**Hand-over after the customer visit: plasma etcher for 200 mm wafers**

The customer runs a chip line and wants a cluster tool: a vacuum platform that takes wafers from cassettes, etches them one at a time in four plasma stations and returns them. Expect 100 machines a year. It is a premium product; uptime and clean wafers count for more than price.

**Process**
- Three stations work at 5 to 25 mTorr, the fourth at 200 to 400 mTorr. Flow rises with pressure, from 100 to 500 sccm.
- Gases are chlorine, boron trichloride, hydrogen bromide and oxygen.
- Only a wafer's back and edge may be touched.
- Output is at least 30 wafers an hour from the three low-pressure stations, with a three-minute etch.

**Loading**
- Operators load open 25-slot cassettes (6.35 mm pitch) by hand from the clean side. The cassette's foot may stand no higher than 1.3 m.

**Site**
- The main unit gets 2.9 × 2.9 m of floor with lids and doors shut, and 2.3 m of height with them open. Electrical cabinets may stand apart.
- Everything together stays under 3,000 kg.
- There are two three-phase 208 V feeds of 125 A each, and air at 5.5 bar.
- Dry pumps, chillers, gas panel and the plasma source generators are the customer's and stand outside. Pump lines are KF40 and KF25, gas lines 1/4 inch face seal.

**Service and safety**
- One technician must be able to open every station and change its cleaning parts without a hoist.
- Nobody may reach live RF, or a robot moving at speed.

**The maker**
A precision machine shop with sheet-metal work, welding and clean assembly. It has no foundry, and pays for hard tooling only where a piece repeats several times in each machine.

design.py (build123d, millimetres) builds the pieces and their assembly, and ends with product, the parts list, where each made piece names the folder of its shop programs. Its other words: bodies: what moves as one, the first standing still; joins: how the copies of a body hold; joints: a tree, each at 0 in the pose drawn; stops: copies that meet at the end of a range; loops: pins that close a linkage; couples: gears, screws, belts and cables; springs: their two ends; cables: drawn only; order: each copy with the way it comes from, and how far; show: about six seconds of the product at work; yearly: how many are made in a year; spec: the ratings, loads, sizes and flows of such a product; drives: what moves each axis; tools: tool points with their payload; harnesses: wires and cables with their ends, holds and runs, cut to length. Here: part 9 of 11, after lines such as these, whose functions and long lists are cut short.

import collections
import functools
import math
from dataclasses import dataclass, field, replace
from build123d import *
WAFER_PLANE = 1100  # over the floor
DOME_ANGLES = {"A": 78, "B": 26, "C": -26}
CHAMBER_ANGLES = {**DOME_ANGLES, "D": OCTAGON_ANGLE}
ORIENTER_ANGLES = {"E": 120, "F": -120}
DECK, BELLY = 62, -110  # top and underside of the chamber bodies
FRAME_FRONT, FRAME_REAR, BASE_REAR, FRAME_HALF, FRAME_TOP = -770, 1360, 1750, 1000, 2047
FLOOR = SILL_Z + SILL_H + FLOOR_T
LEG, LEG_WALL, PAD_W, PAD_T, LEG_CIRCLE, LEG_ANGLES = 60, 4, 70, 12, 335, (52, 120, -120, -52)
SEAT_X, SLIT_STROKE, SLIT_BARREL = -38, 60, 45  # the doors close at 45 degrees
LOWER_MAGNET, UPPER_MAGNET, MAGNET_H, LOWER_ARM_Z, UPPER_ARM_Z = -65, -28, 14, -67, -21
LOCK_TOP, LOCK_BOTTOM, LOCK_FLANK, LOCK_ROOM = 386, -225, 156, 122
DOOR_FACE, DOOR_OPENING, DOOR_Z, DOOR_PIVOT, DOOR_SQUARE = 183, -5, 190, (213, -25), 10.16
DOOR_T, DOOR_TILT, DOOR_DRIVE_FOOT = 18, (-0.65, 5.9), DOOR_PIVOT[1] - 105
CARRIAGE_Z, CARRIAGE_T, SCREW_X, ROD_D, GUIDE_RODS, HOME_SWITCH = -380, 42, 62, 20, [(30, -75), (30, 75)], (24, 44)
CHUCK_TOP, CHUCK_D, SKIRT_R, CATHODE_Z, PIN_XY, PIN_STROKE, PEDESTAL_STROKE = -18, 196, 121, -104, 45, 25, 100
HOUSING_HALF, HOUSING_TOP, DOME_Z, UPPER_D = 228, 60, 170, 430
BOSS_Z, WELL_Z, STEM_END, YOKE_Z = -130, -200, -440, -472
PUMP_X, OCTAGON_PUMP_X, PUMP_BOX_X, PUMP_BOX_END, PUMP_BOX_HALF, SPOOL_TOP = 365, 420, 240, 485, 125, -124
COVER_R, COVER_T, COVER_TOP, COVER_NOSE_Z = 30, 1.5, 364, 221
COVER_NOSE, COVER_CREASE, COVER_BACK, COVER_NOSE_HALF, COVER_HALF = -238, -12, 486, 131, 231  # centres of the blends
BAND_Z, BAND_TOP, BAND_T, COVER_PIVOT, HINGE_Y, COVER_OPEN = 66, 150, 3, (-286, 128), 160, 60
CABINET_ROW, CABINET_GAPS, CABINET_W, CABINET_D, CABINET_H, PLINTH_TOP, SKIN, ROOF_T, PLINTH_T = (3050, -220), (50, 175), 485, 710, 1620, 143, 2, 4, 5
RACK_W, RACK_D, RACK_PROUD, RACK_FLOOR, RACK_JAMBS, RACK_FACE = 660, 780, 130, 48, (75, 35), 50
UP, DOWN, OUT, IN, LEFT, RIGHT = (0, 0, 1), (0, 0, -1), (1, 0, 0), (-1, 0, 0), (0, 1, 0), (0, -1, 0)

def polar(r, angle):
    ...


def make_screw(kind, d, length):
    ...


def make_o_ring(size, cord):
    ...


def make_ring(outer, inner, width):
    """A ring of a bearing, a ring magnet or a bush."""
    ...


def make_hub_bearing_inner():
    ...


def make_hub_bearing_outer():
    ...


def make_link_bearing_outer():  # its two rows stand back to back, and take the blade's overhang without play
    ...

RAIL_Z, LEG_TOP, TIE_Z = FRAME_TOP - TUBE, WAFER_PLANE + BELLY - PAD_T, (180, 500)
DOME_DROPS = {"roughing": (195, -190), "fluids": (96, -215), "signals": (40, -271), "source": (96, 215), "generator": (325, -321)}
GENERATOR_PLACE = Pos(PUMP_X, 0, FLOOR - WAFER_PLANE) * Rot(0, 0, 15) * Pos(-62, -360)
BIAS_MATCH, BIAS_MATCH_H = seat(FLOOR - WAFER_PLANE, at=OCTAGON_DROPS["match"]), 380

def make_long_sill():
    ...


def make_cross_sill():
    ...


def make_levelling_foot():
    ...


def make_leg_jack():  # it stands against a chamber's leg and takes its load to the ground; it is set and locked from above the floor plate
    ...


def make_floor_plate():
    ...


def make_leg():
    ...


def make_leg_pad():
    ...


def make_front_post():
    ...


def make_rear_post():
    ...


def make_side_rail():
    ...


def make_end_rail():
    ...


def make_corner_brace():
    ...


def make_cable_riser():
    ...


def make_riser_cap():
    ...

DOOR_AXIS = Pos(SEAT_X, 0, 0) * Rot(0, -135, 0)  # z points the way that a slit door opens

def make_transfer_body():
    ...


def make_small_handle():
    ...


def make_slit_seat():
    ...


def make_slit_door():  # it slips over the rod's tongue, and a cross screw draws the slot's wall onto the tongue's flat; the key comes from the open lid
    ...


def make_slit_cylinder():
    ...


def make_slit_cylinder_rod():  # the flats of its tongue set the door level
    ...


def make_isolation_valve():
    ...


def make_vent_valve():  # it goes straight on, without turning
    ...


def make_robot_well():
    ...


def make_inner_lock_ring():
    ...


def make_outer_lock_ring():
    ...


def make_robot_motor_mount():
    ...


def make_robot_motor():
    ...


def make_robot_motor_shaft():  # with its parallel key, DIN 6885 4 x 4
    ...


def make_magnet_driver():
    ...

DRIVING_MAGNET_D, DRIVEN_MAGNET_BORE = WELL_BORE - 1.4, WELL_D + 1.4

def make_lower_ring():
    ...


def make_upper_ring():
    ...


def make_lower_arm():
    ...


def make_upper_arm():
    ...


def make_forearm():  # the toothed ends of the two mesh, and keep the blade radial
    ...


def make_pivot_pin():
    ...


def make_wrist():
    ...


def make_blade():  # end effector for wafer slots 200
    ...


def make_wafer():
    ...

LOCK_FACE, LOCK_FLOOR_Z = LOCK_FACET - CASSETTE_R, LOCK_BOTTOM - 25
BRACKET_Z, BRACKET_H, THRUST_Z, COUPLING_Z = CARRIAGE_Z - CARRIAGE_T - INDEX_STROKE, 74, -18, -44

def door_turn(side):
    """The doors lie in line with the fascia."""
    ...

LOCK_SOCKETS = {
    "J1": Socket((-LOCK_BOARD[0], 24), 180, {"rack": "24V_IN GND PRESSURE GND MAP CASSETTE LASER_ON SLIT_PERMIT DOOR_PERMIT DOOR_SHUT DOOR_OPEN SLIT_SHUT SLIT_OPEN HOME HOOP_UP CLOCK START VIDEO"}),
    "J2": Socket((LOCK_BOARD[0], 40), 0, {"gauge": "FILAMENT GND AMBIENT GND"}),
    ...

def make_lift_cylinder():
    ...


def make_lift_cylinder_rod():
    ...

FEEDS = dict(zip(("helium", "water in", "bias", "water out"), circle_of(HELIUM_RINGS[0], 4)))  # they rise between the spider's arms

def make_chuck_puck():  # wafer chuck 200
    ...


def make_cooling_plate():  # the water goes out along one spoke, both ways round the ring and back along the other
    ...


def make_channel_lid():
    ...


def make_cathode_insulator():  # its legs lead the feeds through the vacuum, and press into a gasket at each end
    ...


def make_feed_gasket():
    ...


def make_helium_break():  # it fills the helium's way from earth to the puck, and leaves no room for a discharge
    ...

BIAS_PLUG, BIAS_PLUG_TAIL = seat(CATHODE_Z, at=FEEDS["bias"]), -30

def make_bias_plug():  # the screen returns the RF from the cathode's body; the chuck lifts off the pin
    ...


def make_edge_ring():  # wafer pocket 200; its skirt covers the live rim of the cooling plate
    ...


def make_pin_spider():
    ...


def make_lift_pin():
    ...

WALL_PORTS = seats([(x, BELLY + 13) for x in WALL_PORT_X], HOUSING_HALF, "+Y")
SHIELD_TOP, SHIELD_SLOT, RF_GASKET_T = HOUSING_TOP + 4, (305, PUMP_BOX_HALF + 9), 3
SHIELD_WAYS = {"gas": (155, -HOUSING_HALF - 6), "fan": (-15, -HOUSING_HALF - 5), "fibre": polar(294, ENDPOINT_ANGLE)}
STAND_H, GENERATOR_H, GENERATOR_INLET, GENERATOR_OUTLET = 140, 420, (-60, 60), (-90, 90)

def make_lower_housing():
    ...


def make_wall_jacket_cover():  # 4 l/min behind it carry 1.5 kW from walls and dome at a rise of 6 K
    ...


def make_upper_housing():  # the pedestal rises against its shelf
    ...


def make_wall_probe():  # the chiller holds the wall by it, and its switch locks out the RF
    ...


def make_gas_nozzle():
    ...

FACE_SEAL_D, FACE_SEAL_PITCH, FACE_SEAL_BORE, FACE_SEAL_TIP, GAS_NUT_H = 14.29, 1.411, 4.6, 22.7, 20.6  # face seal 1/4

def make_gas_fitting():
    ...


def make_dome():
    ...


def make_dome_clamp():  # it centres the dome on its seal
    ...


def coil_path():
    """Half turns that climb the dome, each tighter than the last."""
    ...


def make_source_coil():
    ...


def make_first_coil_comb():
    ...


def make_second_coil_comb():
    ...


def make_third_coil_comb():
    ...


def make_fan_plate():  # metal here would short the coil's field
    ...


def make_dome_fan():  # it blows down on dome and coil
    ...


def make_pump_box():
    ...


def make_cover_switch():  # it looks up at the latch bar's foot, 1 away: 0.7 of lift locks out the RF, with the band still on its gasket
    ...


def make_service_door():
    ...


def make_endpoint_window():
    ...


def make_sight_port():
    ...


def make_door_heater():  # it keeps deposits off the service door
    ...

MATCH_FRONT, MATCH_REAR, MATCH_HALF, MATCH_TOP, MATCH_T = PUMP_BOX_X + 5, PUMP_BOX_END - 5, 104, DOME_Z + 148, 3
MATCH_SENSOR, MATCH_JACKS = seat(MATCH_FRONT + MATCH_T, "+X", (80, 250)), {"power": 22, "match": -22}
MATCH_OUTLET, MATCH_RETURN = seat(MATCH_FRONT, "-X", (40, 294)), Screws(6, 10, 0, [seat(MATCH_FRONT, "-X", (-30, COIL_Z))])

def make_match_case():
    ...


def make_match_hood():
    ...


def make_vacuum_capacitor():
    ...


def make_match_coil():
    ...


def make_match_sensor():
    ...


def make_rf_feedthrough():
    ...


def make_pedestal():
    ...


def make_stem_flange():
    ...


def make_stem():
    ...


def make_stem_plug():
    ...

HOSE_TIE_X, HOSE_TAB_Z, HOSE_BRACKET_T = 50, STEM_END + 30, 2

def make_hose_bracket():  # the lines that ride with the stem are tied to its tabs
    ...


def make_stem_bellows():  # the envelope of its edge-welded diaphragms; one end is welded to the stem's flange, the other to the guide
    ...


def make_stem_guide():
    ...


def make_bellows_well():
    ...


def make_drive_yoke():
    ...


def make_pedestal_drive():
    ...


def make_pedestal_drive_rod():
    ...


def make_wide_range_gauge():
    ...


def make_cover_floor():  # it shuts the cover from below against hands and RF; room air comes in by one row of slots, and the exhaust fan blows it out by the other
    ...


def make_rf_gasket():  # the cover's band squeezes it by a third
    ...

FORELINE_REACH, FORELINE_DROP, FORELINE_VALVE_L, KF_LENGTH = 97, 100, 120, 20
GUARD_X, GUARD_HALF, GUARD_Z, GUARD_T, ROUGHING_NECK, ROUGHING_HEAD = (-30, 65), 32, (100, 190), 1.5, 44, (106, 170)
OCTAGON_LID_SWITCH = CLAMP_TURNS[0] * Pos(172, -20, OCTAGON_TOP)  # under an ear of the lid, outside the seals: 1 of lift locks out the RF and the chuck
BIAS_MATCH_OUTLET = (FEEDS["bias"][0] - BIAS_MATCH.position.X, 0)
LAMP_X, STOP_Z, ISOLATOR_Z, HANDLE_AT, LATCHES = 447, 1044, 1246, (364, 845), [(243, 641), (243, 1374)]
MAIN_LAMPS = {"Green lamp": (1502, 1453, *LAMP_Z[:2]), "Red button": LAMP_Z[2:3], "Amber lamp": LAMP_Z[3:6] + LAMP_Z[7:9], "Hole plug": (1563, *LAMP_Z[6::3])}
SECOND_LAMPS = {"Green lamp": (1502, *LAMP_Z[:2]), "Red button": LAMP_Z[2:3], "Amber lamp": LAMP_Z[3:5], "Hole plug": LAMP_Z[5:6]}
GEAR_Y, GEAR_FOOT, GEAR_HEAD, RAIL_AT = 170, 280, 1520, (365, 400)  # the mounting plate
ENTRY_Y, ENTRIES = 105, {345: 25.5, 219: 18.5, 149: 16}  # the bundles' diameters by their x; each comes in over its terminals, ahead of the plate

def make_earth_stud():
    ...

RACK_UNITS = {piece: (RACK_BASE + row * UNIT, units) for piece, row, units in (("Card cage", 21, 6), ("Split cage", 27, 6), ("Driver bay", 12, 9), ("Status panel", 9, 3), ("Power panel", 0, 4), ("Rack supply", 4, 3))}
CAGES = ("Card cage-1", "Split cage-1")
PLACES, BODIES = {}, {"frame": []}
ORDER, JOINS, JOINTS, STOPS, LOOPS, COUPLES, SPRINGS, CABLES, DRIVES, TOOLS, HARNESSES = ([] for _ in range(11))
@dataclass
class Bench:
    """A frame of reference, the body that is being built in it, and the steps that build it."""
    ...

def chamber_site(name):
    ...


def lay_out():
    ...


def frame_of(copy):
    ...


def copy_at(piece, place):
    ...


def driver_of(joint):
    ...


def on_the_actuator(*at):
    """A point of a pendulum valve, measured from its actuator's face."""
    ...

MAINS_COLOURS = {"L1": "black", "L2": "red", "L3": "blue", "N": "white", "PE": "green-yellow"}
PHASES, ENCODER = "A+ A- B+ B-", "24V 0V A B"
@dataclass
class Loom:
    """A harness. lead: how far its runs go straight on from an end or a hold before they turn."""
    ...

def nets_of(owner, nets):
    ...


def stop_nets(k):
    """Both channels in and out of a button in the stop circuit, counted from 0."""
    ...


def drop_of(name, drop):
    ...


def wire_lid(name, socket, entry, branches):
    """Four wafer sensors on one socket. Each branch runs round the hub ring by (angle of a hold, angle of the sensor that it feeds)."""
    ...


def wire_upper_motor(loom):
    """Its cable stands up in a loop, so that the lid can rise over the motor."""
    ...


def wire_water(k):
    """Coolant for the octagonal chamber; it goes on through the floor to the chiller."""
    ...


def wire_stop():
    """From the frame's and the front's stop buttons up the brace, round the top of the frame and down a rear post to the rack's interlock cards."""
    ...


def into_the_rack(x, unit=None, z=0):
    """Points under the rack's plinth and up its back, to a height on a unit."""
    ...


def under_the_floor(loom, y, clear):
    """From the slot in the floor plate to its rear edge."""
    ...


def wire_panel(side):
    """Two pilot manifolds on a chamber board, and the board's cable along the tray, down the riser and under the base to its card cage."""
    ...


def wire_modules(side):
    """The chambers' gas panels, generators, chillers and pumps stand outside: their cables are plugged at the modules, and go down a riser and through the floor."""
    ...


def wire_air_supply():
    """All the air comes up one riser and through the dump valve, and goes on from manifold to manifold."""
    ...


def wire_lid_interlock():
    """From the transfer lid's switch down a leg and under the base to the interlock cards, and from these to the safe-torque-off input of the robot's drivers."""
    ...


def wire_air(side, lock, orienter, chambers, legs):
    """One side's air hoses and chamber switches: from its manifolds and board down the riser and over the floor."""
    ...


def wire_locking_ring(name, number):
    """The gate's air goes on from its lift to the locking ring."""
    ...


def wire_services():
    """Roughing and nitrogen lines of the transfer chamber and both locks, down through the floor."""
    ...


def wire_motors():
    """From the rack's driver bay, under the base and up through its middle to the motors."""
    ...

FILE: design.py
def wire_lock(k, name, side, orienter, leg):
    """A lock's and an orienter's gauge, sensors, laser and switches to the lock's board."""
    board, body, number = f"Lock board-{k}", f"{name.capitalize()} lock body-1", list(ORIENTER_ANGLES).index(orienter) + 1
    lock, station = frame_of(body), frame_of(f"Orienter body-{number}")

    def lead(loom, ref, key, copy, at, out, d, amps, start, *via, **more):
        loom.run(start, *via, loom.end(key, copy, "lead", at, out, **more))
        loom.cable(f"{'grey ' * (key == 'gauge')}{{}}x0.14 cable", d, "board", key, LOCK_SOCKETS[ref].cables[key], amps)

    loom = Loom(f"Gauge {name}", 22)
    lead(loom, "J2", "gauge", f"Gauge plug-{k}", (0, 0, 88), UP, 5, 0.1, loom.plug("board", board, LOCK_SOCKETS, "J2"))
    loom = Loom(f"Mapping {name}", 25, board)
    lead(loom, "J3", "mapping", f"Mapping sensor-{k}", (0, 10.5, 7), LEFT, 3, 0.05, loom.plug("board", board, LOCK_SOCKETS, "J3"))
    lead(loom, "J3", "cassette", f"Cassette sensor-{k}", (-20, 42 * side, 30), (0, side, 0), 5, 0.1, "board",
         loom.hold("flank", body, (-137, side * (LOCK_FLANK + 3), 320), UP), lock.point(-90, side * (LOCK_FLANK + 20), LOCK_TOP + 15))
    loom = Loom(f"Laser {orienter}", 15, board)
    lead(loom, "J4", "laser", f"Laser-{number}", (*polar(23, -135 * side), -15), (*polar(1, -135 * side), 0), 3, 0.04, loom.plug("board", board, LOCK_SOCKETS, "J4"),
         station.point(-150, -side * 90, DECK + 15), loom.hold("post", f"Laser post-{number}", (-157, -side * 25.7, DECK + 60), UP, after="Lock bridge-1"), after="Lock bridge-1")

    loom, front, port = Loom(f"Switches {name}", 25), lock.at(door_turn(side)), Bench(DOOR_AXIS)
    fork = loom.hold("flank", body, (40, side * (LOCK_FLANK + 5), -40), DOWN)
    loom.run(loom.plug("board", board, LOCK_SOCKETS, "J5"), lock.point(100, side * (LOCK_FLANK + 8), 50), fork, cover="spiral")
    lead(loom, "J5", "door", driver_of(f"lock door {name}"), (DOOR_PIVOT[0] - 15, side * 52, DOOR_DRIVE_FOOT + 15), (0, side, 0), 3, 0.02, fork,
         loom.hold("side", body, Bench(door_turn(side)).point(120, side * 170, -130), Bench(door_turn(side)).way(OUT)), front.point(DOOR_FACE + 10, side * 175, -125), loom.hold("front", body, Bench(door_turn(side)).point(DOOR_FACE + 2, side * 120, -120), Bench(door_turn(side)).way((0, -side, 0))))
    lead(loom, "J5", "slit", driver_of(f"slit {name}"), port.point(-SLIT_BARREL, 0, 225), port.way(IN), 3, 0.02, fork,
         loom.hold("corner", body, (LOCK_FACE + 30, side * (LOCK_FLANK + 2), -205), IN), lock.point(LOCK_FACE - 30, side * (LOCK_FLANK - 10), -215))
    lead(loom, "J5", "home", f"Home switch-{k}", (0, 0, -42), DOWN, 3, 0.02, fork, loom.hold("foot", body, (40, side * (LOCK_FLANK + 2), LOCK_BOTTOM + 15), DOWN),
         lock.point(80, side * 135, BRACKET_Z - 10), loom.hold("bracket", f"Index bracket-{k}", (GUIDE_RODS[0][0], side * 95, -14), IN), lock.point(0, side * 70, BRACKET_Z - 65))
    under = loom.hold("orienter", f"Orienter body-{number}", (-60, -side * 128, BELLY - 4), (0, side, 0))
    loom.run(fork, lock.point(10, side * (LOCK_FLANK + 15), BELLY - 20), under)
    lead(loom, "J5", "hoop", driver_of(f"hoop {orienter}"), (0, -side * 18, -70), (0, -side, 0), 3, 0.02, under, station.point(0, -side * 75, BELLY - 10))
    lead(loom, "J5", "edge", f"Edge sensor-{number}", (0, 0, -34), DOWN, 4.5, 0.1, under)

    loom, clear, x = Loom(f"Trunk {name}", 40), 8 + side, -50 - 33 * side
    low, high = (loom.hold(f"leg {z}", leg, (0, -side * (LEG / 2 + clear), z), DOWN, "tie") for z in TIE_Z)
    loom.run(loom.plug("board", board, LOCK_SOCKETS, "J1"), lock.point(125, side * (LOCK_FLANK + 20), 60), loom.hold("flank", body, (58, side * (LOCK_FLANK + 5), -90), DOWN),
             lock.point(0, side * (LOCK_FLANK + 25), -240), high)
    socket = f"Lid socket-{1 + (side > 0)}"
    loom.end("lid", socket, "M23 26", (50, 0, 27), OUT, on="Transfer lid-1", drawn=socket)
    drop = [lock.point(u, side * v, z) for u, v, z in ((-135, 176, 90 + 20 * side), (-88, 187, 30), (-88, 184, BELLY - 30), (60, 380, -400), (20, 370, -600))]  # the slack of the lid's lift
    loom.run("lid", *drop, low)
    fork = loom.hold("rack", "Rack frame-1", (x, 510, 600), UP, None)
    loom.run(high, low, (-130, -side * 110, FLOOR + 25), *under_the_floor(loom, -side * 110, clear), *into_the_rack(x), fork, cover="braid")
    cage = CAGES[k - 1]
    for key, plug, z in (("signals", "D-sub 25", 200), ("wafers", "D-sub 15", 165)):
        loom.run(fork, frame_of(cage).point(x, 450, z - 90), loom.end(key, cage, plug, (x, 200, z), LEFT, keyed="label"))
    loom.cable("{}x0.25 screened cable", 9, "board", "signals", LOCK_SOCKETS["J1"].cables["rack"], 0.3)
    loom.cable("12x0.14 cable", 6, "lid", "wafers", amps=0.04)
    if name == "near":
        loom.run(fork, loom.end("driver", "Driver supply-1", "M17 9", (x - 60, 380, 200), LEFT))
        loom.cable("9x0.34 robot cable", 6.5, "lid", "driver", amps=1.4)
        loom.run(loom.end("gauge", "Wide range gauge-1", "D-sub 9", (-20, 3, 75), UP), frame_of(leg).point(-60, -side * 50, 670), high)
        loom.run(fork, frame_of(cage).point(x, 450, 0), loom.end("pressure", cage, "D-sub 9", (x, 200, 90), LEFT))
        loom.cable("{}x0.25 screened cable", 5, "gauge", "pressure", "+24V GND TRANSFER_PRESSURE SIGNAL_GND", 0.2)


def wire_cathode(name, number):
    """Coolant, helium and process gas come up a leg; with the bias the first two go to the cathode's feeds, on a dome chamber through the slot of the rising stem."""
    loom, site, dome = Loom(f"Cathode {name}", 30), chamber_site(name), name in DOME_ANGLES
    high, low, hole, ground = loom.tie_down(name, "fluids", 8)
    fork, cathode, inside = high, "Cathode base-1", site.points((40, -30, -275), (90, -110, -340))
    if dome:
        fork, cathode, inside = loom.hold("stem", f"Hose bracket-{number}", (HOSE_TIE_X, 0, HOSE_TAB_Z + 8.5), OUT, "tie"), f"Pedestal-{number}", site.points((-5, 0, STEM_END + 170), (-14, 0, STEM_END + 75))
        loom.run(fork, *site.points((135, -25, -385), (135, -150, -325), (90, -210, -370)), high)
    for feed, d, kind in (("water in", 6, "blue PFA hose 6x4"), ("water out", 6, "red PFA hose 6x4"), ("helium", 4, "white PFA hose 4x2")):
        loom.run(loom.end(feed, cathode, "fitting", (*FEEDS[feed], CATHODE_Z), DOWN, after=driver_of(f"pins {name}")), site.point(*FEEDS[feed], WELL_Z), *inside, fork)
        loom.cable(kind, d, feed, "supply")
    way = [site.point(*SHIELD_WAYS["gas"], SHIELD_TOP), loom.hold("housing", f"Lower housing-{number}", (155, -HOUSING_HALF - 3.2, 25), DOWN), *site.points((195, -238, -50), (195, -238, -130), (110, -235, -320))] if dome else site.points((-80, -110, -230), (80, -100, -300))
    loom.run(loom.end("gas", f"Gas nut-{number}", "fitting", (0, 0, GAS_NUT_H), UP, after=f"Gas nut-{number}"), *way, high)
    loom.cable("grey stainless bellows hose 6x4", 6, "gas", "supply")
    loom.run(high, low, hole, loom.open_end("supply", ground, UP), cover="ties")
    if not dome:
        loom = Loom(f"Match feed {name}", 30, "Bias match-1")
        loom.run(loom.end("match", "Bias match-1", "screw", (0, 0, 0), DOWN, fitted_in_place=True), loom.open_end("generator", site.point(*drop_of(name, "match"), -WAFER_PLANE), UP, fitted_in_place=True), slack=0)
        loom.cable("RG393 coax", 10, "match", "generator")
        nets = nets_of(f"match {name}", "24V 0V LOAD TUNE CHUCK") + " " + nets_of(f"lid {name}", "1 2")  # the lid switch's channels release the chuck supply
        loom.cable("{}x0.5 screened cable", 7, "match", "generator", nets, 2.1)
        loom = Loom(f"Bias {name}", 30)
        fork, inside = loom.end("match", "Bias match-1", "lead", (*BIAS_MATCH_OUTLET, BIAS_MATCH_H + 30), UP), []
    loom.end("bias", f"Bias plug-{number}", "lead", (0, 0, BIAS_PLUG_TAIL), DOWN, after=f"Bias plug-{number}")
    loom.run("bias", site.point(*FEEDS["bias"], WELL_Z), *inside, fork)
    if dome:
        loom.end("generator", f"Bias generator-{number}", "screw", (*GENERATOR_OUTLET, STAND_H + GENERATOR_H + 30), UP, fitted_in_place=True)
        loom.run(fork, *site.points((150, -40, -400), (165, -200, -340), (215, -285, -262), (270, -298, -270)), "generator")
    loom.cable("RG393 coax", 10, "bias", "generator" if dome else "match")


GROUND_WAYS = {"A": [(600, 620), (1700, 420)], "B": [(930, 60), (1700, 230)], "C": [(570, -600), (720, -540), (1700, -300)], "D": [(-20, -810), (130, -810), (330, -750), (1000, -600), (1700, -340)]}


def wire_signals(name, number):
    """A chamber's gauges, valve heater, generator and chuck supply, and the switches of its pins, pedestal and gate that interlock the robot, down a leg and under the base to the rack."""
    loom, site, lane = Loom(f"Chamber signals {name}", 30), chamber_site(name), 193 - 37 * number
    high, low, hole, ground = loom.tie_down(name, "signals", 8)
    loom.end("rack", "Status panel-1", "M23 26", (lane, 250, 44), LEFT, keyed="label")
    way = [(*ground[:2], 70), *[(x, y, 10) for x, y in GROUND_WAYS[name]], (BASE_REAR + 400, frame_of("Rack frame-1").point(lane, 0)[1], 10)]
    loom.run(high, low, hole, *way, *into_the_rack(lane), frame_of("Status panel-1").point(lane, 470, 20), "rack", cover="braid")
    switches = lambda key, at, out, nets, way: (key, driver_of(f"{key} {name}"), "lead", at, out, f"+24V {nets_of(key, nets)}", 0.02, way)
    units = [("heater", f"Valve guard-{number}", "lead", (GUARD_X[0], 0, 160), IN, "+24V GND", 1.7, [(250, -340, -215), (90, -290, -310)])]
    gauge = ("gauge", f"Wide range gauge-{number + 1}", "D-sub 9", (-20, 38, 45), LEFT, "+24V GND PRESSURE SIGNAL_GND", 0.2)
    manometer = ("manometer", f"Manometer-{number}" if name in DOME_ANGLES else "Octagon manometer-1", "lead", (0, 0, 135), UP, "+15V -15V GND PROCESS_PRESSURE SIGNAL_GND", 0.5)
    if name in DOME_ANGLES:
        front = lambda x: [tuple((GENERATOR_PLACE * Pos(*p)).position) for p in ((x - 20, -190, 500), (-165, -140, 530), (-260, 100, 590))]
        units += [(*gauge, []), (*manometer, [(345, -345, -100), (270, -355, -220), (100, -300, -310)]),
                  ("generator", f"Bias generator-{number}", "lead", (-88, -137, 515), RIGHT, "RF_ON GND RF_SET RF_BACK", 0.05, front(-88)),
                  ("chuck", f"Chuck supply-{number}", "lead", (180, -108, 480), RIGHT, "+24V GND CHUCK_ON", 1.3, front(170)),
                  switches("pedestal", (0, -33, YOKE_Z - 50), RIGHT, "DOWN UP", [(-20, -130, -480), (-35, -220, -370), (0, -270, -345)]),
                  switches("gate", on_the_actuator(28.5, 0, -110), OUT, "SHUT", [(610, -90, -520), (520, -130, -640), (PUMP_X, -170, -640), (130, -160, -620), (135, -255, -400), (90, -275, -340)])]
        stem = loom.hold("stem", f"Hose bracket-{number}", (-HOSE_TIE_X, -3.6, HOSE_TAB_Z + 1.9), IN, "tie")
        pins = [*site.points((0, -10, STEM_END + 170), (-5, -3, STEM_END + 70)), stem, *site.points((-140, -40, -380), (-110, -190, -310), (0, -265, -330))]
    else:
        units += [(*gauge, [(370, 190, -215), (200, 90, -220), (110, -150, -260), (60, -205, -350)]), (*manometer, [(-130, -60, -320), (-60, -200, -305), (25, -235, -335)]),
                  switches("gate", on_the_actuator(0, 28.5, -110), LEFT, "SHUT", [(130, -200, -400), (80, -220, -345)])]
        pins = site.points((0, -20, -260), (-20, -130, -300), (10, -215, -330))
    loom.run(loom.end("pins", driver_of(f"pins {name}"), "lead", (0, -12, -85), DOWN, after=driver_of(f"pins {name}")), *pins, high)
    loom.cable("grey {}x0.14 flex cable", 3, "pins", "rack", "+24V PINS_DOWN PINS_UP", 0.02)
    for key, copy, by, at, out, nets, amps, way in units:
        loom.run(loom.end(key, copy, by, at, out), *site.points(*way), high)
        loom.cable("grey {}x0.34 cable", 5, key, "rack", nets, amps)


def wire_source(name, number):
    """What the units outside feed and read: the turbo pump with its foreline valve, the endpoint fibre, and a dome's source, cover switch, wall coolant and heater or the octagon's field coils and lid switch."""
    loom, site, dome = Loom(f"Source {name}", 30, f"Turbo pump-{number}"), chamber_site(name), name in DOME_ANGLES
    high, low, hole, ground = loom.tie_down(name, "source", 14 if dome else 15.5)
    loom.run(high, low, hole, loom.open_end("remote", ground, UP, fitted_in_place=True), cover="ties")
    fork = loom.hold("pump box", f"Pump box-{number}", (300, PUMP_BOX_HALF + 8, -30), DOWN) if dome else high
    window, slot = f"Endpoint window-{number}", lambda dx: (SHIELD_SLOT[0] + dx, SHIELD_SLOT[1], SHIELD_TOP)

    def branch(key, copy, by, at, out, way, kind, d, nets="", amps=None, to=fork):
        loom.run(loom.end(key, copy, by, at, out), *site.points(*way), to)
        loom.cable(kind, d, key, "remote", nets_of(f"{key} {name}", nets), amps)

    branch("turbo", f"Turbo pump-{number}", "M23 12", (0, -142, 245), RIGHT, [(310, 285, -605), (120, 220, -630)] if dome else [(310, 270, -605), (80, 100, -630)], "{}x1 screened cable", 11, "U V W X+ X- Y+ Y- Z+ Z-", 5, low)
    branch("foreline", f"Foreline valve-{number}", "lead", (70, 0, 28), DOWN, [(135, 60, -640), (105, 170, -640)] if dome else [(165, 15, -635), (70, 85, -635)], "{}x0.34 cable", 4, "+ -", 0.85, low)
    if not dome:
        ways = ([(170, 30, -220), (45, 90, -260)], [(-40, 150, -240), (20, 105, -330)], [(-120, 100, -215), (10, 100, -310)], [(-20, -90, -260), (0, 70, -310)])
        for k, (way, u) in enumerate(zip(ways, (0, 40, -100, -40)), 1):
            branch(f"coil {k}", f"Field coil-{k}", "solder", (u, -144, 15), RIGHT, way, "{}x6 cable", 11, "+ -", 15)
        branch("lid", "Lid switch-2", "lead", (0, 0, -42), DOWN, [tuple((OCTAGON_LID_SWITCH * Pos(0, 0, -350)).position), (-20, 115, -355)], "{}x0.25 cable", 4, "24V 0V 1 2", 0.05)
        branch("endpoint", window, "SMA", (0, 0, 32), UP, [(275, 40, 42), (275, 105, 20), (275, 112, -120), (200, 100, -190), (55, 95, -250)], "fibre", 3)
        return
    sensor = f"Match sensor-{number}"
    branch("power", sensor, "lead", (22, MATCH_JACKS["power"], 24), OUT, [(278, 180, 235), (295, 160, 140), slot(-5)], "RG393 coax", 10)
    branch("match", sensor, "lead", (22, MATCH_JACKS["match"], 24), OUT, [(305, 150, 190), slot(7)], "{}x0.34 screened cable", 6, "24V 0V LOAD TUNE", 1)
    branch("exhaust", f"Exhaust fan-{number}", "lead", (-60, -35, 16), IN, [(335, 145, 115), slot(17)], "{}x0.25 cable", 4, "24V 0V STALL", 0.25)
    branch("wall", f"Wall probe-{number}", "lead", (0, 0, 18), UP, [(240, 200, 115), (282, 150, 100), slot(-17)], "{}x0.25 cable", 4, "PT+ PT- 1 2", 0.05)
    branch("endpoint", window, "SMA", (0, 0, 32), UP, [(*SHIELD_WAYS["fibre"], z) for z in (SHIELD_TOP + 10, -200)], "fibre", 3, to=high)
    for key, colour, port in zip(("wall in", "wall out"), ("black", "red"), WALL_PORTS):
        x, y, z = port.position
        branch(key, f"Lower housing-{number}", "fitting", (x, y, z), LEFT, [(x + 15, 295, -140), (x + 90, 290, -230), (110, 240, -330)], f"{colour} PFA hose 8x6", 8, to=high)
    front, side = (loom.hold(f"spool {angle}", f"Pump spool-{number}", (*polar(123.2, angle), -50), (*polar(1, angle + 90), 0)) for angle in (0, 90))  # behind the latch
    branch("heater", f"Door heater-{number}", "lead", (0, 0, 36), UP, [(612, -55, -45), (618, -115, -115), (560, -145, -165), (500, -95, -174)], "{}x0.75 cable", 6, "+ -", 1.7, to=front)
    switch = f"Cover switch-{number}"
    loom.run(loom.end("cover", switch, "lead", (0, 0, -9), DOWN, after=switch), *site.points((522, -35, -205), (500, -58, -182)), front)
    loom.cable("{}x0.25 cable", 4, "cover", "remote", nets_of(f"cover {name}", "24V 0V 1 2"), 0.05)
    loom.run(front, *site.points((478, 72, -174), (437, 113, -174)), side, *site.points((230, 190, -230), (140, 230, -320)), high)
    loom.run(fork, *site.points((275, 160, -170), (120, 215, -300)), high, cover="ties")


def wire_match(name, number):
    """The straps that carry the RF from the sensor through the network and the source coil to earth, and the tuning motors' leads."""
    site, case, sensor, outlet, coil = chamber_site(name), *(f"{piece}-{number}" for piece in ("Match case", "Match sensor", "RF feedthrough", "Source coil"))
    load, tune = (f"Vacuum capacitor-{2 * number - k}" for k in (1, 0))
    earth, path = copy_at(MATCH_RETURN.piece(), site.place * MATCH_RETURN.seats[0]), coil_path()
    straps = {"input": ((sensor, "screw", (0, -30, 54), UP), [], (load, "screw", (32, 0, 128), OUT)),
              "load": ((load, "screw", (32, 0, 70), OUT), [], (case, "screw", (407, 24, DOME_Z + MATCH_T), UP)),
              "tune": ((tune, "screw", (32, 0, 70), OUT), [(385, 80, 292), (325, 50, 297)], (outlet, "screw", (0, 0, -16), DOWN)),
              "feed": ((outlet, "screw", (0, 0, 12), UP), [], (coil, "solder", tuple(path @ 1), LEFT)),
              "return": ((earth, "screw", (0, 0, MATCH_RETURN.d), UP), [], (coil, "solder", tuple(path @ 0), RIGHT))}
    for key, (start, way, end) in straps.items():
        strap = Loom(f"RF {key} {name}", 14, f"@match {name}")
        strap.run(strap.end("from", *start), *site.points(*way), strap.end("to", *end))
        strap.wires.append([nets_of(f"RF {name}", key), "from.1", "to.1", "10 mm2 PTFE white", 30])
    for key, capacitor, y, way in (("load", load, -8, (425, 55, 222)), ("tune", tune, 12, (425, 85, 258))):
        loom = Loom(f"Match {key} {name}", 15, f"@match {name}")
        loom.run(loom.end("controller", sensor, "JST XH 4", (0, y, 48), UP, row=site.way(LEFT), keyed="label"), site.point(*way), loom.end("motor", capacitor, "lead", (21, 0, 22), OUT))
        loom.cable("{}x0.25 screened cable", 4.5, "controller", "motor", nets_of(f"{key} {name}", PHASES), 0.8)


def wire_dome(name, number):
    """The chuck's voltage joins the bias in the generator's filter, and a strap earths the cover across its hinge."""
    loom, floor = Loom(f"Chuck voltage {name}", 30), frame_of(f"Bias generator-{number}")
    loom.run(loom.end("supply", f"Chuck supply-{number}", "lead", (180, -108, 515), RIGHT), *floor.points((150, -185, 470), (-20, -200, 470)), loom.end("filter", f"Bias generator-{number}", "lead", (-62, -137, 515), RIGHT))
    loom.cable("high-voltage coax", 5, "supply", "filter")
    loom, flank = Loom(f"Cover earth {name}", 12), Vector(COVER_CREASE - COVER_NOSE, COVER_HALF - COVER_NOSE_HALF).normalized()
    out = flank.rotate(Axis.Z, 90)
    loom.end("cover", f"Cover band-{number}", "weld", tuple(Vector(COVER_NOSE, COVER_NOSE_HALF, COVER_PIVOT[1]) + flank * 15 + out * (COVER_R + BAND_T)), tuple(out))
    loom.run(loom.end("block", f"Cover hinge block-{2 * number - 1}", "weld", (0, 10, 35), LEFT), *chamber_site(name).points((-275, 192, 85), (-245, 200, 100)), "cover")
    loom.wires.append(["PE", "block.1", "cover.1", "6 mm2 flex green-yellow"])


def wire_roughing(name, number):
    """From the roughing valve and from the turbo pump's foreline valve down through the floor to the dry pump."""
    loom, site, valve = Loom(f"Roughing line {name}", 40), chamber_site(name), f"Roughing valve-{number}"
    knee, upright, ground = (site.point(*drop_of(name, "roughing"), z) for z in (-192, -280, -WAFER_PLANE))
    loom.end("valve", valve, "fitting", (-50, 0, 70), IN)
    loom.run("valve", tuple(Vector(knee) + Vector(frame_of(valve).way((32, 0, 0)))), upright, loom.open_end("pump", ground, UP), slack=0.006)
    loom.cable("grey stainless bellows hose 32x25", 32, "valve", "pump")
    loom, valve = Loom(f"Backing line {name}", 40), f"Foreline valve-{number}"
    loom.run(loom.end("valve", valve, "fitting", (0, 0, FORELINE_VALVE_L), UP), loom.open_end("pump", (*frame_of(valve).point(0, 0)[:2], 0), UP), slack=0)
    loom.cable("grey stainless bellows hose 44x35", 44, "valve", "pump")


def wire_mains(k):
    """From overhead through a cabinet's roof: the phases to its breaker and on by the contactor to the branch breakers, neutral and earth to their bars."""
    breaker, panel, stud = f"Main breaker-{k}", f"Branch breakers-{k}", f"Earth stud-{k + 2}"
    over, case = frame_of(breaker), frame_of(f"Cabinet plinth-{k}")
    feed, link, bus, neutral, earth, remote = (Loom(f"{name} {k}", 60, f"Isolator base-{k}") for name in ("Mains", "Contactor feed", "Branch feed", "Neutral", "Case earth", "Remote units"))
    overhead = CABINET_H + 250
    phases_x, neutral_x, remote_x = ENTRIES
    entry = lambda loom, x: loom.hold("entry", f"Cable entry-{k}", (x, ENTRY_Y, CABINET_H + 8), DOWN, "grip")
    feed.open_end("from", case.point(phases_x, ENTRY_Y, overhead), DOWN)
    feed.end("to", breaker, "screw", (0, -55, 125), UP, pitch=35, row=over.way(OUT))
    feed.run("from", entry(feed, phases_x), "to", slack=0)
    link.end("from", breaker, "screw", (0, -55, -125), DOWN, pitch=35, row=over.way(OUT))
    link.run("from", link.end("to", f"Main contactor-{k}", "screw", (0, -55, 125), UP, pitch=35, row=over.way(OUT)))
    bus.end("from", f"Main contactor-{k}", "screw", (0, -55, -125), DOWN, pitch=35, row=over.way(OUT))
    bus.run("from", over.point(-30, -70, -705), over.point(-150, -70, -705), bus.end("to", panel, "screw", (0, -70, -580), DOWN, pitch=35, row=over.way(IN)))
    for loom, nets in ((feed, "L1 L2 L3"), (link, "L1 L2 L3"), (bus, "L1 L2 L3"), (neutral, "N PE"), (earth, "PE"), (remote, "L1 L2 L3 PE")):
        size, amps = (16, 45) if loom is remote else (70, 120) if "L1" in nets else (35, 30)
        loom.wires += [[net, f"from.{pin}", f"to.{pin}", f"{size} mm2 flex 600 V {MAINS_COLOURS[net]}", amps * (net != "PE")] for pin, net in enumerate(nets.split(), 1)]
    for loom, x, slot in ((neutral, 55, neutral_x), (remote, -15, remote_x)):
        loom.open_end("from", case.point(slot, ENTRY_Y, overhead), DOWN)
        loom.run("from", entry(loom, slot), loom.end("to", panel, "screw", (x, -70, 125), UP, pitch=16, row=over.way(OUT)), cover="ties", slack=0)
    earth.end("from", stud, "ring M8", (0, 0, 10), RIGHT, row=case.way(RIGHT))
    earth.run("from", earth.end("to", panel, "screw", (-80, -70, 125), UP))


def wire_controls(k, lamps):
    """A cabinet's control power, from its breaker through the fuses and the supply to the safety relay; this reads the door switch and the buttons, and drives the lamps and the contactor."""
    case, wall, after = frame_of(f"Cabinet plinth-{k}"), f"{('Main', 'Second')[k - 1]} lamp side-1", f"Stop button-{k + 3}"
    breaker, contactor, fuses, supply, relay, plate = (f"{piece}-{k}" for piece in ("Main breaker", "Main contactor", "Fuse terminals", "Control supply", "Safety relay", "Mounting plate"))
    before = lambda piece: len(MAIN_LAMPS[piece]) * (k - 1)
    operators = [(STOP_Z, after)] + [(z, f"{piece}-{before(piece) + n}") for piece, heights in lamps.items() if piece != "Hole plug" for n, z in enumerate(heights, 1)]
    loom, last = Loom(f"Buttons and lamps {k}", 15, after), {}
    for sense, group in ((-1, [(z, copy) for z, copy in operators if z > 600]), (1, [(z, copy) for z, copy in operators if z < 600])):  # both groups run toward the relay's branch
        for count, (z, copy) in enumerate(sorted(group)[::sense], 1):
            hold = loom.hold(f"wall {z}", wall, (CABINET_W - SKIN - 1 - 2.4 * math.sqrt(count), 85, z + 45 * sense), (0, 0, sense))
            loom.run(loom.end(copy.lower(), copy, "lead", (0, 0, -40), DOWN), hold, slack=0.06)
            nets = stop_nets(k + 2) if copy == after else nets_of(copy, "1 2 3 4" if copy.startswith("Green") else "1 2")  # the stop button's cores go on to the rack
            loom.cable("{}x0.25 cable", 4, copy.lower(), "relay", nets, 0.5 if copy == after else 0.1)
            if sense in last:
                loom.run(last[sense], hold, cover="spiral")
            last[sense] = hold
    loom.end("relay", relay, "ferrule", (12, -65, 50), UP, pitch=2.5, row=case.way(LEFT))
    for sense, hold in last.items():
        loom.run(hold, *[case.point(CABINET_W - 32, 95, 565)] * (sense > 0), "relay", cover="spiral", slack=0.03)
    loom = Loom(f"Door interlock {k}", 15, after)
    holds = [loom.hold(f"wall {z}", wall, (CABINET_W - SKIN - 2.2, GEAR_Y - 35, z), DOWN) for z in range(1500, 450, -147)]
    loom.run(loom.end("switch", f"Door switch-{k}", "lead", (0, 0, -10), DOWN), *holds, loom.end("relay", relay, "ferrule", (22.5, -35, 0), OUT, pitch=5, row=UP, fitted_in_place=True))
    loom.cable("{}x0.25 cable", 4, "switch", "relay", nets_of(f"door {k}", "24V 0V 1 2"), 0.05)

    def link(name, nets, start, end, *ties):
        loom = Loom(f"{name} {k}", 20, after)
        ends = [loom.end(key, copy, "ferrule", at, out, pitch=6, row=case.way(OUT)) for key, (copy, at, out) in (("from", start), ("to", end))]
        loom.run(ends[0], *[loom.hold(f"plate {z}", plate, (x, GEAR_Y - 3.5, z), DOWN) for x, z in ties], ends[1], slack=0.04)
        loom.cable("{}x1.5 cable", 6.5, "from", "to", nets, 1)

    link("Control feed", "L1 L2", (breaker, (44, -15, -125), DOWN), (fuses, (0, -25, 32), UP), *[(430, z) for z in range(970, 600, -110)])
    link("Control mains", "L1 L2", (fuses, (-4, -25, -32), DOWN), (supply, (0, -90, -60), DOWN))
    link("Control power", "+24V GND", (supply, (-10, -30, -60), DOWN), (relay, (5, -60, -50), DOWN))
    link("Contactor coil", nets_of(f"coil {k}", "A1 A2"), (contactor, (60, -100, -125), DOWN), (relay, (-15, -110, 50), UP))


def out_of_the_cabinet(k, x):
    """Points from under the mounting plate, through the plinth to the ground."""
    return frame_of(f"Cabinet plinth-{k}").points((x, 130, GEAR_FOOT - 15), (x, 330, 215), (x, 375, 125), (x, 400, 35), (x, 500, 14))


def wire_feeders():
    """The main cabinet feeds the rack and earths it and the frame; the second feeds the bias generators."""
    rack = frame_of("Rack frame-1")
    loom = Loom("Rack mains", 40, "Isolator base-1")
    fork = loom.hold("rack", "Rack frame-1", (-172, 510, 190), UP, None)
    loom.end("breakers", "Branch breakers-1", "ferrule", (-80, -70, -580), DOWN, pitch=9, row=rack.way(LEFT))
    loom.run("breakers", *out_of_the_cabinet(1, 150), *rack.points((480, 880, 14), (-100, 860, 25)), *into_the_rack(-172)[:2], fork, cover="ties")
    for key, unit, depth, z in (("supply 1", "Power panel-1", 300, 150), ("supply 2", "Rack supply-1", 300, 70), ("drivers", "Driver supply-1", 380, 60)):
        loom.run(fork, frame_of(unit).point(-180, max(500, depth + 150), z - 30), loom.end(key, unit, "C19", (-185, depth, z), LEFT, keyed="label", after=unit))
        loom.cable("{}x1.5 cable", 8.5, "breakers", key, "L1 L2 PE", 8)
    loom.run(fork, loom.end("stud", "Earth stud-2", "ring M8", (0, 0, 10), RIGHT, row=rack.way(OUT), after="Earth stud-2"))
    loom.wires.append(["PE", "breakers.10", "stud.1", "6 mm2 green-yellow"])
    loom = Loom("Frame earth", 40, "Isolator base-1")
    loom.end("stud", "Earth stud-1", "ring M8", (0, 0, 10), OUT, row=OUT)
    loom.run(loom.end("bar", "Branch breakers-1", "screw", (80, -25, -580), DOWN), *out_of_the_cabinet(1, 250), (BASE_REAR + 90, 760, 20), "stud")
    loom.wires.append(["PE", "bar.1", "stud.1", "35 mm2 flex green-yellow"])
    for number, name in enumerate(DOME_ANGLES, 1):
        loom, (x, y, _) = Loom(f"Generator mains {name}", 40, "Isolator base-2"), chamber_site(name).point(*DOME_DROPS["generator"])
        loom.end("breaker", "Branch breakers-2", "ferrule", (-80, 20 - 45 * number, -580), DOWN, pitch=9, row=rack.way(LEFT))
        way = [*out_of_the_cabinet(2, 230 - 30 * number), (BASE_REAR + 200 + 50 * number, 1420 - 30 * number, 8), (BASE_REAR + 50 + 50 * number, min(y, 800) + 100, 8), (x + 200, y - 60 * (y > 800), 8), (x, y, 80)]
        loom.run("breaker", *way, loom.end("generator", f"Bias generator-{number}", "lead", (*GENERATOR_INLET, STAND_H), DOWN))
        loom.cable("{}x2.5 cable", 11, "breaker", "generator", "L1 L2 L3 PE", 8)


def wire_rack():
    """Direct current from the two supplies, the signals of the units outside, and the stop circuit from the rack's button and on to the contactors."""
    rack = frame_of("Rack frame-1")
    for unit, supply, x, depth, lane in (("Card cage-1", "Power panel-1", 190, 200, 450), ("Split cage-1", "Rack supply-1", 190, 200, 420), ("Status panel-1", "Rack supply-1", 150, 250, 390)):
        loom, top = Loom(f"{unit} supply", 25, "Rack supply-1"), round(frame_of(unit).point(0, 0)[2]) - 60
        cores, d = (4, 15) if unit == "Card cage-1" else (1, 11)  # its cards take 12 A at 5 V: 3 A a core, and 0.05 V are lost
        plug = f"Mega-Fit 2x{cores + 2}"
        holds = [loom.hold(f"wall {z}", "Rack right side-1", (RACK_W - SKIN - (d + 1) / 2, RACK_FACE + lane, z), UP) for z in range(top, 440, -133)][::-1]
        loom.run(loom.end("supply", supply, plug, (x, 300, 44), LEFT, keyed="label"), *holds, loom.end("unit", unit, plug, (200, depth, 44), LEFT), slack=0.04)
        loom.cable("{}x2.5 cable", d, "supply", "unit", "+24V +15V -15V" + " +5V" * cores + " GND" * (cores + 1), 12 if cores == 1 else 7)
    for name, x in (("Gas panel", 90), ("Pumps and generators", -110)):
        loom = Loom(name, 40, "Split cage-1")
        loom.end("cage", "Split cage-1", "M23 26", (x, 200, 220), LEFT, keyed="label")
        loom.run("cage", *rack.points((x, 430, CABINET_H - 85), (x, 510, CABINET_H)), loom.open_end("overhead", rack.point(x, 520, CABINET_H + 250), DOWN))
        loom.cable("grey 25x0.25 screened control cable", 11, "cage", "overhead", amps=0.2)
    loom, lane = Loom("Cover interlocks", 30), 125  # from the source generators' plugs, where the cover switches' channels arrive
    loom.end("panel", "Status panel-1", "Mini-Fit 2x6", (lane, 250, 100), LEFT)
    loom.run("panel", *rack.points((lane, 420, 610), (lane, 500, 720), (lane, 500, 1450), (lane, 510, CABINET_H)), loom.open_end("overhead", rack.point(lane, 520, CABINET_H + 250), DOWN))
    loom.cable("{}x0.25 cable", 6.5, "panel", "overhead", " ".join(nets_of(f"cover {name}", "0V 1 2") for name in DOME_ANGLES), 0.05)
    loom = Loom("Rack stop", 30, "Split cage-1")
    loom.run(loom.end("button", "Stop button-3", "lead", (0, 0, -40), DOWN), loom.hold("wall", "Rack left side-1", (SKIN + 4.5, 330, 1195), UP),
             loom.end("cage", "Split cage-1", "Mini-Fit 2x2", (-185, 200, 60), LEFT, keyed="label"), slack=0.05)
    loom.cable("grey {}x0.75 cable", 8, "button", "cage", "STOP_A2 STOP_A3 STOP_B2 STOP_B3", 0.5)
    loom, case = Loom("Contactor links", 30, "Isolator base-2"), frame_of("Cabinet plinth-1")
    fork = loom.hold("ground", "Rack frame-1", (310, 830, 8), OUT, None)
    loom.run(loom.end("cage", "Split cage-1", "Mini-Fit 2x8", (150, 200, 130), LEFT), *into_the_rack(188, "Split cage-1", 130)[::-1], rack.point(200, 730, 8), fork)
    for k in (1, 2):
        loom.run(fork, *frame_of(f"Cabinet plinth-{k}").points((40, 790, 8), (290, 740, 8)), *out_of_the_cabinet(k, 350)[::-1], loom.end(f"relay {k}", f"Safety relay-{k}", "ferrule", (5, -100, -50), DOWN, pitch=2.5, row=case.way(LEFT)))
        loom.cable("grey {}x0.34 cable", 7, "cage", f"relay {k}", nets_of(f"contactor {k}", "A1 A2 B1 B2") + " " + stop_nets(k + 2), 0.5)

def wire_up():
    wire_lid("Far", "Lid socket-1", 139, [[(None, 120), (100, 78), (52, 26), (0, -26)]])
    wire_upper_motor(wire_lid("Near", "Lid socket-2", -139, [[(None, -120), (-100, -78)], [(None, -159), (180, 159)]]))
    wire_stop()
    wire_lock(1, "near", 1, "F", "Leg-3")
    wire_lock(2, "far", -1, "E", "Leg-2")
    wire_services()
    for number, name in enumerate(CHAMBER_ANGLES, 1):
        for wire in (wire_cathode, wire_signals, wire_source, wire_roughing, wire_locking_ring, *[wire_dome, wire_match] * (name in DOME_ANGLES)):
            wire(name, number)
    for k, lamps in enumerate((MAIN_LAMPS, SECOND_LAMPS), 1):
        wire_water(k)
        wire_mains(k)
        wire_controls(k, lamps)
    wire_feeders()
    wire_rack()
    for side in (1, -1):
        wire_panel(side)
        wire_modules(side)
    wire_air_supply()
    wire_lid_interlock()
    wire_air(1, "far", "E", "AB", ("Leg-1", "Leg-2"))
    wire_air(-1, "near", "F", "CD", ("Leg-4", "Leg-3"))
    wire_motors()
    for harness in HARNESSES:  # the rack's plugs are mated while its back is open
        if any(end.get("on", "").rsplit("-", 1)[0] in (*RACK_UNITS, "Driver supply") for end in harness["ends"].values()):
            harness.setdefault("after", "@second cabinet")


lay_out()
wire_up()

if __name__ == "__main__":
    assembly = Compound(children=[
        *[place * make_cross_sill() for place in PLACES["Cross sill"]],  # Cross sill
        *[place * make_long_sill() for place in PLACES["Long sill"]],  # Long sill
        *[place * make_earth_stud() for place in PLACES["Earth stud"]],  # Earth stud
        PLACES["Floor plate"][0] * make_floor_plate(),  # Floor plate-1
        *[place * make_leg() for place in PLACES["Leg"]],  # Leg
        *[place * make_leg_pad() for place in PLACES["Leg pad"]],  # Leg pad
        *[place * make_cable_riser() for place in PLACES["Cable riser"]],  # Cable riser
        *[place * make_riser_cap() for place in PLACES["Riser cap"]],  # Riser cap
        *[place * make_front_post() for place in PLACES["Front post"]],  # Front post
        *[place * make_rear_post() for place in PLACES["Rear post"]],  # Rear post
        *[place * make_side_rail() for place in PLACES["Side rail"]],  # Side rail
        *[place * make_end_rail() for place in PLACES["End rail"]],  # End rail
        *[place * make_corner_brace() for place in PLACES["Corner brace"]],  # Corner brace
        *[place * make_levelling_foot() for place in PLACES["Levelling foot"]],  # Levelling foot
        *[place * make_leg_jack() for place in PLACES["Leg jack"]],  # Leg jack
        PLACES["Transfer body"][0] * make_transfer_body(),  # Transfer body-1
        *[place * make_slit_door() for place in PLACES["Slit door"]],  # Slit door
        *[place * make_o_ring((28, 118, 14), 4) for place in PLACES["O ring 174x4"]],  # O ring 174x4
        *[place * make_o_ring(60, 3) for place in PLACES["O ring 57x3"]],  # O ring 57x3
        *[place * make_slit_cylinder() for place in PLACES["Slit cylinder"]],  # Slit cylinder
        *[place * make_slit_cylinder_rod() for place in PLACES["Slit cylinder rod"]],  # Slit cylinder rod
        *[place * make_screw("Screw", 8, 25) for place in PLACES["Screw M8x25"]],  # Screw M8x25
        PLACES["Robot well"][0] * make_robot_well(),  # Robot well-1
        *[place * make_o_ring(231, 3) for place in PLACES["O ring 228x3"]],  # O ring 228x3
        PLACES["Robot motor mount"][0] * make_robot_motor_mount(),  # Robot motor mount-1
        *[place * make_robot_motor() for place in PLACES["Robot motor"]],  # Robot motor
        *[place * make_robot_motor_shaft() for place in PLACES["Robot motor shaft"]],  # Robot motor shaft
        *[place * make_magnet_driver() for place in PLACES["Magnet driver"]],  # Magnet driver
        *[place * make_screw("Button screw", 8, 12) for place in PLACES["Button screw M8x12"]],  # Button screw M8x12
        *[place * make_ring(DRIVING_MAGNET_D, 125, MAGNET_H) for place in PLACES["Driving magnet"]],  # Driving magnet
        PLACES["Lower ring"][0] * make_lower_ring(),  # Lower ring-1
        *[place * make_ring(158, DRIVEN_MAGNET_BORE, MAGNET_H) for place in PLACES["Driven magnet"]],  # Driven magnet
        *[place * make_outer_lock_ring() for place in PLACES["Outer lock ring"]],  # Outer lock ring
        *[place * make_hub_bearing_outer() for place in PLACES["Hub bearing outer"]],  # Hub bearing outer
        *[place * make_hub_bearing_inner() for place in PLACES["Hub bearing inner"]],  # Hub bearing inner
        *[place * make_inner_lock_ring() for place in PLACES["Inner lock ring"]],  # Inner lock ring
        PLACES["Upper ring"][0] * make_upper_ring(),  # Upper ring-1
        *[place * make_screw("Screw", 6, 35) for place in PLACES["Screw M6x35"]],  # Screw M6x35
        PLACES["Lower arm"][0] * make_lower_arm(),  # Lower arm-1
        *[place * make_screw("Vented screw", 5, 16) for place in PLACES["Vented screw M5x16"]],  # Vented screw M5x16
        PLACES["Upper arm"][0] * make_upper_arm(),  # Upper arm-1
        PLACES["Wrist"][0] * make_wrist(),  # Wrist-1
        PLACES["Blade"][0] * make_blade(),  # Blade-1
        *[place * make_screw("Screw", 3, 10) for place in PLACES["Screw M3x10"]],  # Screw M3x10
        *[place * make_forearm() for place in PLACES["Forearm"]],  # Forearm
        *[place * make_link_bearing_outer() for place in PLACES["Link bearing outer"]],  # Link bearing outer
        *[place * make_ring(13, 10, 7) for place in PLACES["Link bearing inner"]],  # Link bearing inner
        *[place * make_pivot_pin() for place in PLACES["Pivot pin"]],  # Pivot pin
        *[place * make_wafer() for place in PLACES["Wafer"]],  # Wafer
        *[place * make_isolation_valve() for place in PLACES["Isolation valve"]],  # Isolation valve
        *[place * make_vent_valve() for place in PLACES["Vent valve"]],  # Vent valve
        *[place * make_wide_range_gauge() for place in PLACES["Wide range gauge"]],  # Wide range gauge
        *[place * make_lower_housing() for place in PLACES["Lower housing"]],  # Lower housing
        *[place * make_wall_jacket_cover() for place in PLACES["Wall jacket cover"]],  # Wall jacket cover
        *[place * make_stem_flange() for place in PLACES["Stem flange"]],  # Stem flange
        *[place * make_stem() for place in PLACES["Stem"]],  # Stem
        *[place * make_stem_plug() for place in PLACES["Stem plug"]],  # Stem plug
        *[place * make_stem_bellows() for place in PLACES["Stem bellows"]],  # Stem bellows
        *[place * make_stem_guide() for place in PLACES["Stem guide"]],  # Stem guide
        *[place * make_ring(75, 70, 60) for place in PLACES["Stem bush"]],  # Stem bush
        *[place * make_o_ring(138, 3) for place in PLACES["O ring 135x3"]],  # O ring 135x3
        *[place * make_bellows_well() for place in PLACES["Bellows well"]],  # Bellows well
        *[place * make_o_ring(78, 3) for place in PLACES["O ring 75x3"]],  # O ring 75x3
        *[place * make_drive_yoke() for place in PLACES["Drive yoke"]],  # Drive yoke
        *[place * make_screw("Screw", 8, 100) for place in PLACES["Screw M8x100"]],  # Screw M8x100
        *[place * make_hose_bracket() for place in PLACES["Hose bracket"]],  # Hose bracket
        *[place * make_pedestal_drive() for place in PLACES["Pedestal drive"]],  # Pedestal drive
        *[place * make_pedestal_drive_rod() for place in PLACES["Pedestal drive rod"]],  # Pedestal drive rod
        *[place * make_pedestal() for place in PLACES["Pedestal"]],  # Pedestal
        *[place * make_bias_plug() for place in PLACES["Bias plug"]],  # Bias plug
        *[place * make_lift_cylinder() for place in PLACES["Lift cylinder"]],  # Lift cylinder
        *[place * make_lift_cylinder_rod() for place in PLACES["Lift cylinder rod"]],  # Lift cylinder rod
        *[place * make_feed_gasket() for place in PLACES["Feed gasket"]],  # Feed gasket
        *[place * make_pin_spider() for place in PLACES["Pin spider"]],  # Pin spider
        *[place * make_lift_pin() for place in PLACES["Lift pin"]],  # Lift pin
        *[place * make_screw("Vented screw", 4, 12) for place in PLACES["Vented screw M4x12"]],  # Vented screw M4x12
        *[place * make_cooling_plate() for place in PLACES["Cooling plate"]],  # Cooling plate
        *[place * make_channel_lid() for place in PLACES["Channel lid"]],  # Channel lid
        *[place * make_cathode_insulator() for place in PLACES["Cathode insulator"]],  # Cathode insulator
        *[place * make_helium_break() for place in PLACES["Helium break"]],  # Helium break
        *[place * make_chuck_puck() for place in PLACES["Chuck puck"]],  # Chuck puck
        *[place * make_screw("PEEK screw", 5, 25) for place in PLACES["PEEK screw M5x25"]],  # PEEK screw M5x25
        *[place * make_edge_ring() for place in PLACES["Edge ring"]],  # Edge ring
        *[place * make_o_ring(354, 4) for place in PLACES["O ring 350x4"]],  # O ring 350x4
        *[place * make_o_ring(387, 3) for place in PLACES["O ring 384x3"]],  # O ring 384x3
        *[place * make_o_ring(18, 3) for place in PLACES["O ring 15x3"]],  # O ring 15x3
        *[place * make_upper_housing() for place in PLACES["Upper housing"]],  # Upper housing
        *[place * make_gas_nozzle() for place in PLACES["Gas nozzle"]],  # Gas nozzle
        *[place * make_dome() for place in PLACES["Dome"]],  # Dome
        *[place * make_source_coil() for place in PLACES["Source coil"]],  # Source coil
        *[place * make_first_coil_comb() for place in PLACES["First coil comb"]],  # First coil comb
        *[place * make_second_coil_comb() for place in PLACES["Second coil comb"]],  # Second coil comb
        *[place * make_third_coil_comb() for place in PLACES["Third coil comb"]],  # Third coil comb
        *[place * make_dome_clamp() for place in PLACES["Dome clamp"]],  # Dome clamp
        *[place * make_fan_plate() for place in PLACES["Fan plate"]],  # Fan plate
        *[place * make_dome_fan() for place in PLACES["Dome fan"]],  # Dome fan
        *[place * make_o_ring((98, 43, 28), 4) for place in PLACES["O ring 160x4"]],  # O ring 160x4
        *[place * make_pump_box() for place in PLACES["Pump box"]],  # Pump box
        *[place * make_screw("Strong screw", 12, 45) for place in PLACES["Strong screw M12x45"]],  # Strong screw M12x45
        *[place * make_cover_floor() for place in PLACES["Cover floor"]],  # Cover floor
        *[place * make_screw("Screw", 6, 16) for place in PLACES["Screw M6x16"]],  # Screw M6x16
        *[place * make_rf_gasket() for place in PLACES["RF gasket"]],  # RF gasket
        *[place * make_gas_fitting() for place in PLACES["Gas fitting"]],  # Gas fitting
        *[place * make_endpoint_window() for place in PLACES["Endpoint window"]],  # Endpoint window
        *[place * make_wall_probe() for place in PLACES["Wall probe"]],  # Wall probe
        *[place * make_cover_switch() for place in PLACES["Cover switch"]],  # Cover switch
        *[place * make_match_case() for place in PLACES["Match case"]],  # Match case
        *[place * make_match_sensor() for place in PLACES["Match sensor"]],  # Match sensor
        *[place * make_vacuum_capacitor() for place in PLACES["Vacuum capacitor"]],  # Vacuum capacitor
        *[place * make_match_coil() for place in PLACES["Match coil"]],  # Match coil
        *[place * make_rf_feedthrough() for place in PLACES["RF feedthrough"]],  # RF feedthrough
        *[place * make_screw("Screw", 6, 10) for place in PLACES["Screw M6x10"]],  # Screw M6x10
        *[place * make_match_hood() for place in PLACES["Match hood"]],  # Match hood
        *[place * make_o_ring((68, 46, 26), 3) for place in PLACES["O ring 128x3"]],  # O ring 128x3
        *[place * make_service_door() for place in PLACES["Service door"]],  # Service door
        *[place * make_screw("Bolt", 8, 35) for place in PLACES["Bolt M8x35"]],  # Bolt M8x35
        *[place * make_small_handle() for place in PLACES["Small handle"]],  # Small handle
        *[place * make_door_heater() for place in PLACES["Door heater"]],  # Door heater
        *[place * make_sight_port() for place in PLACES["Sight port"]],  # Sight port
        *[place * make_slit_seat() for place in PLACES["Slit seat"]],  # Slit seat
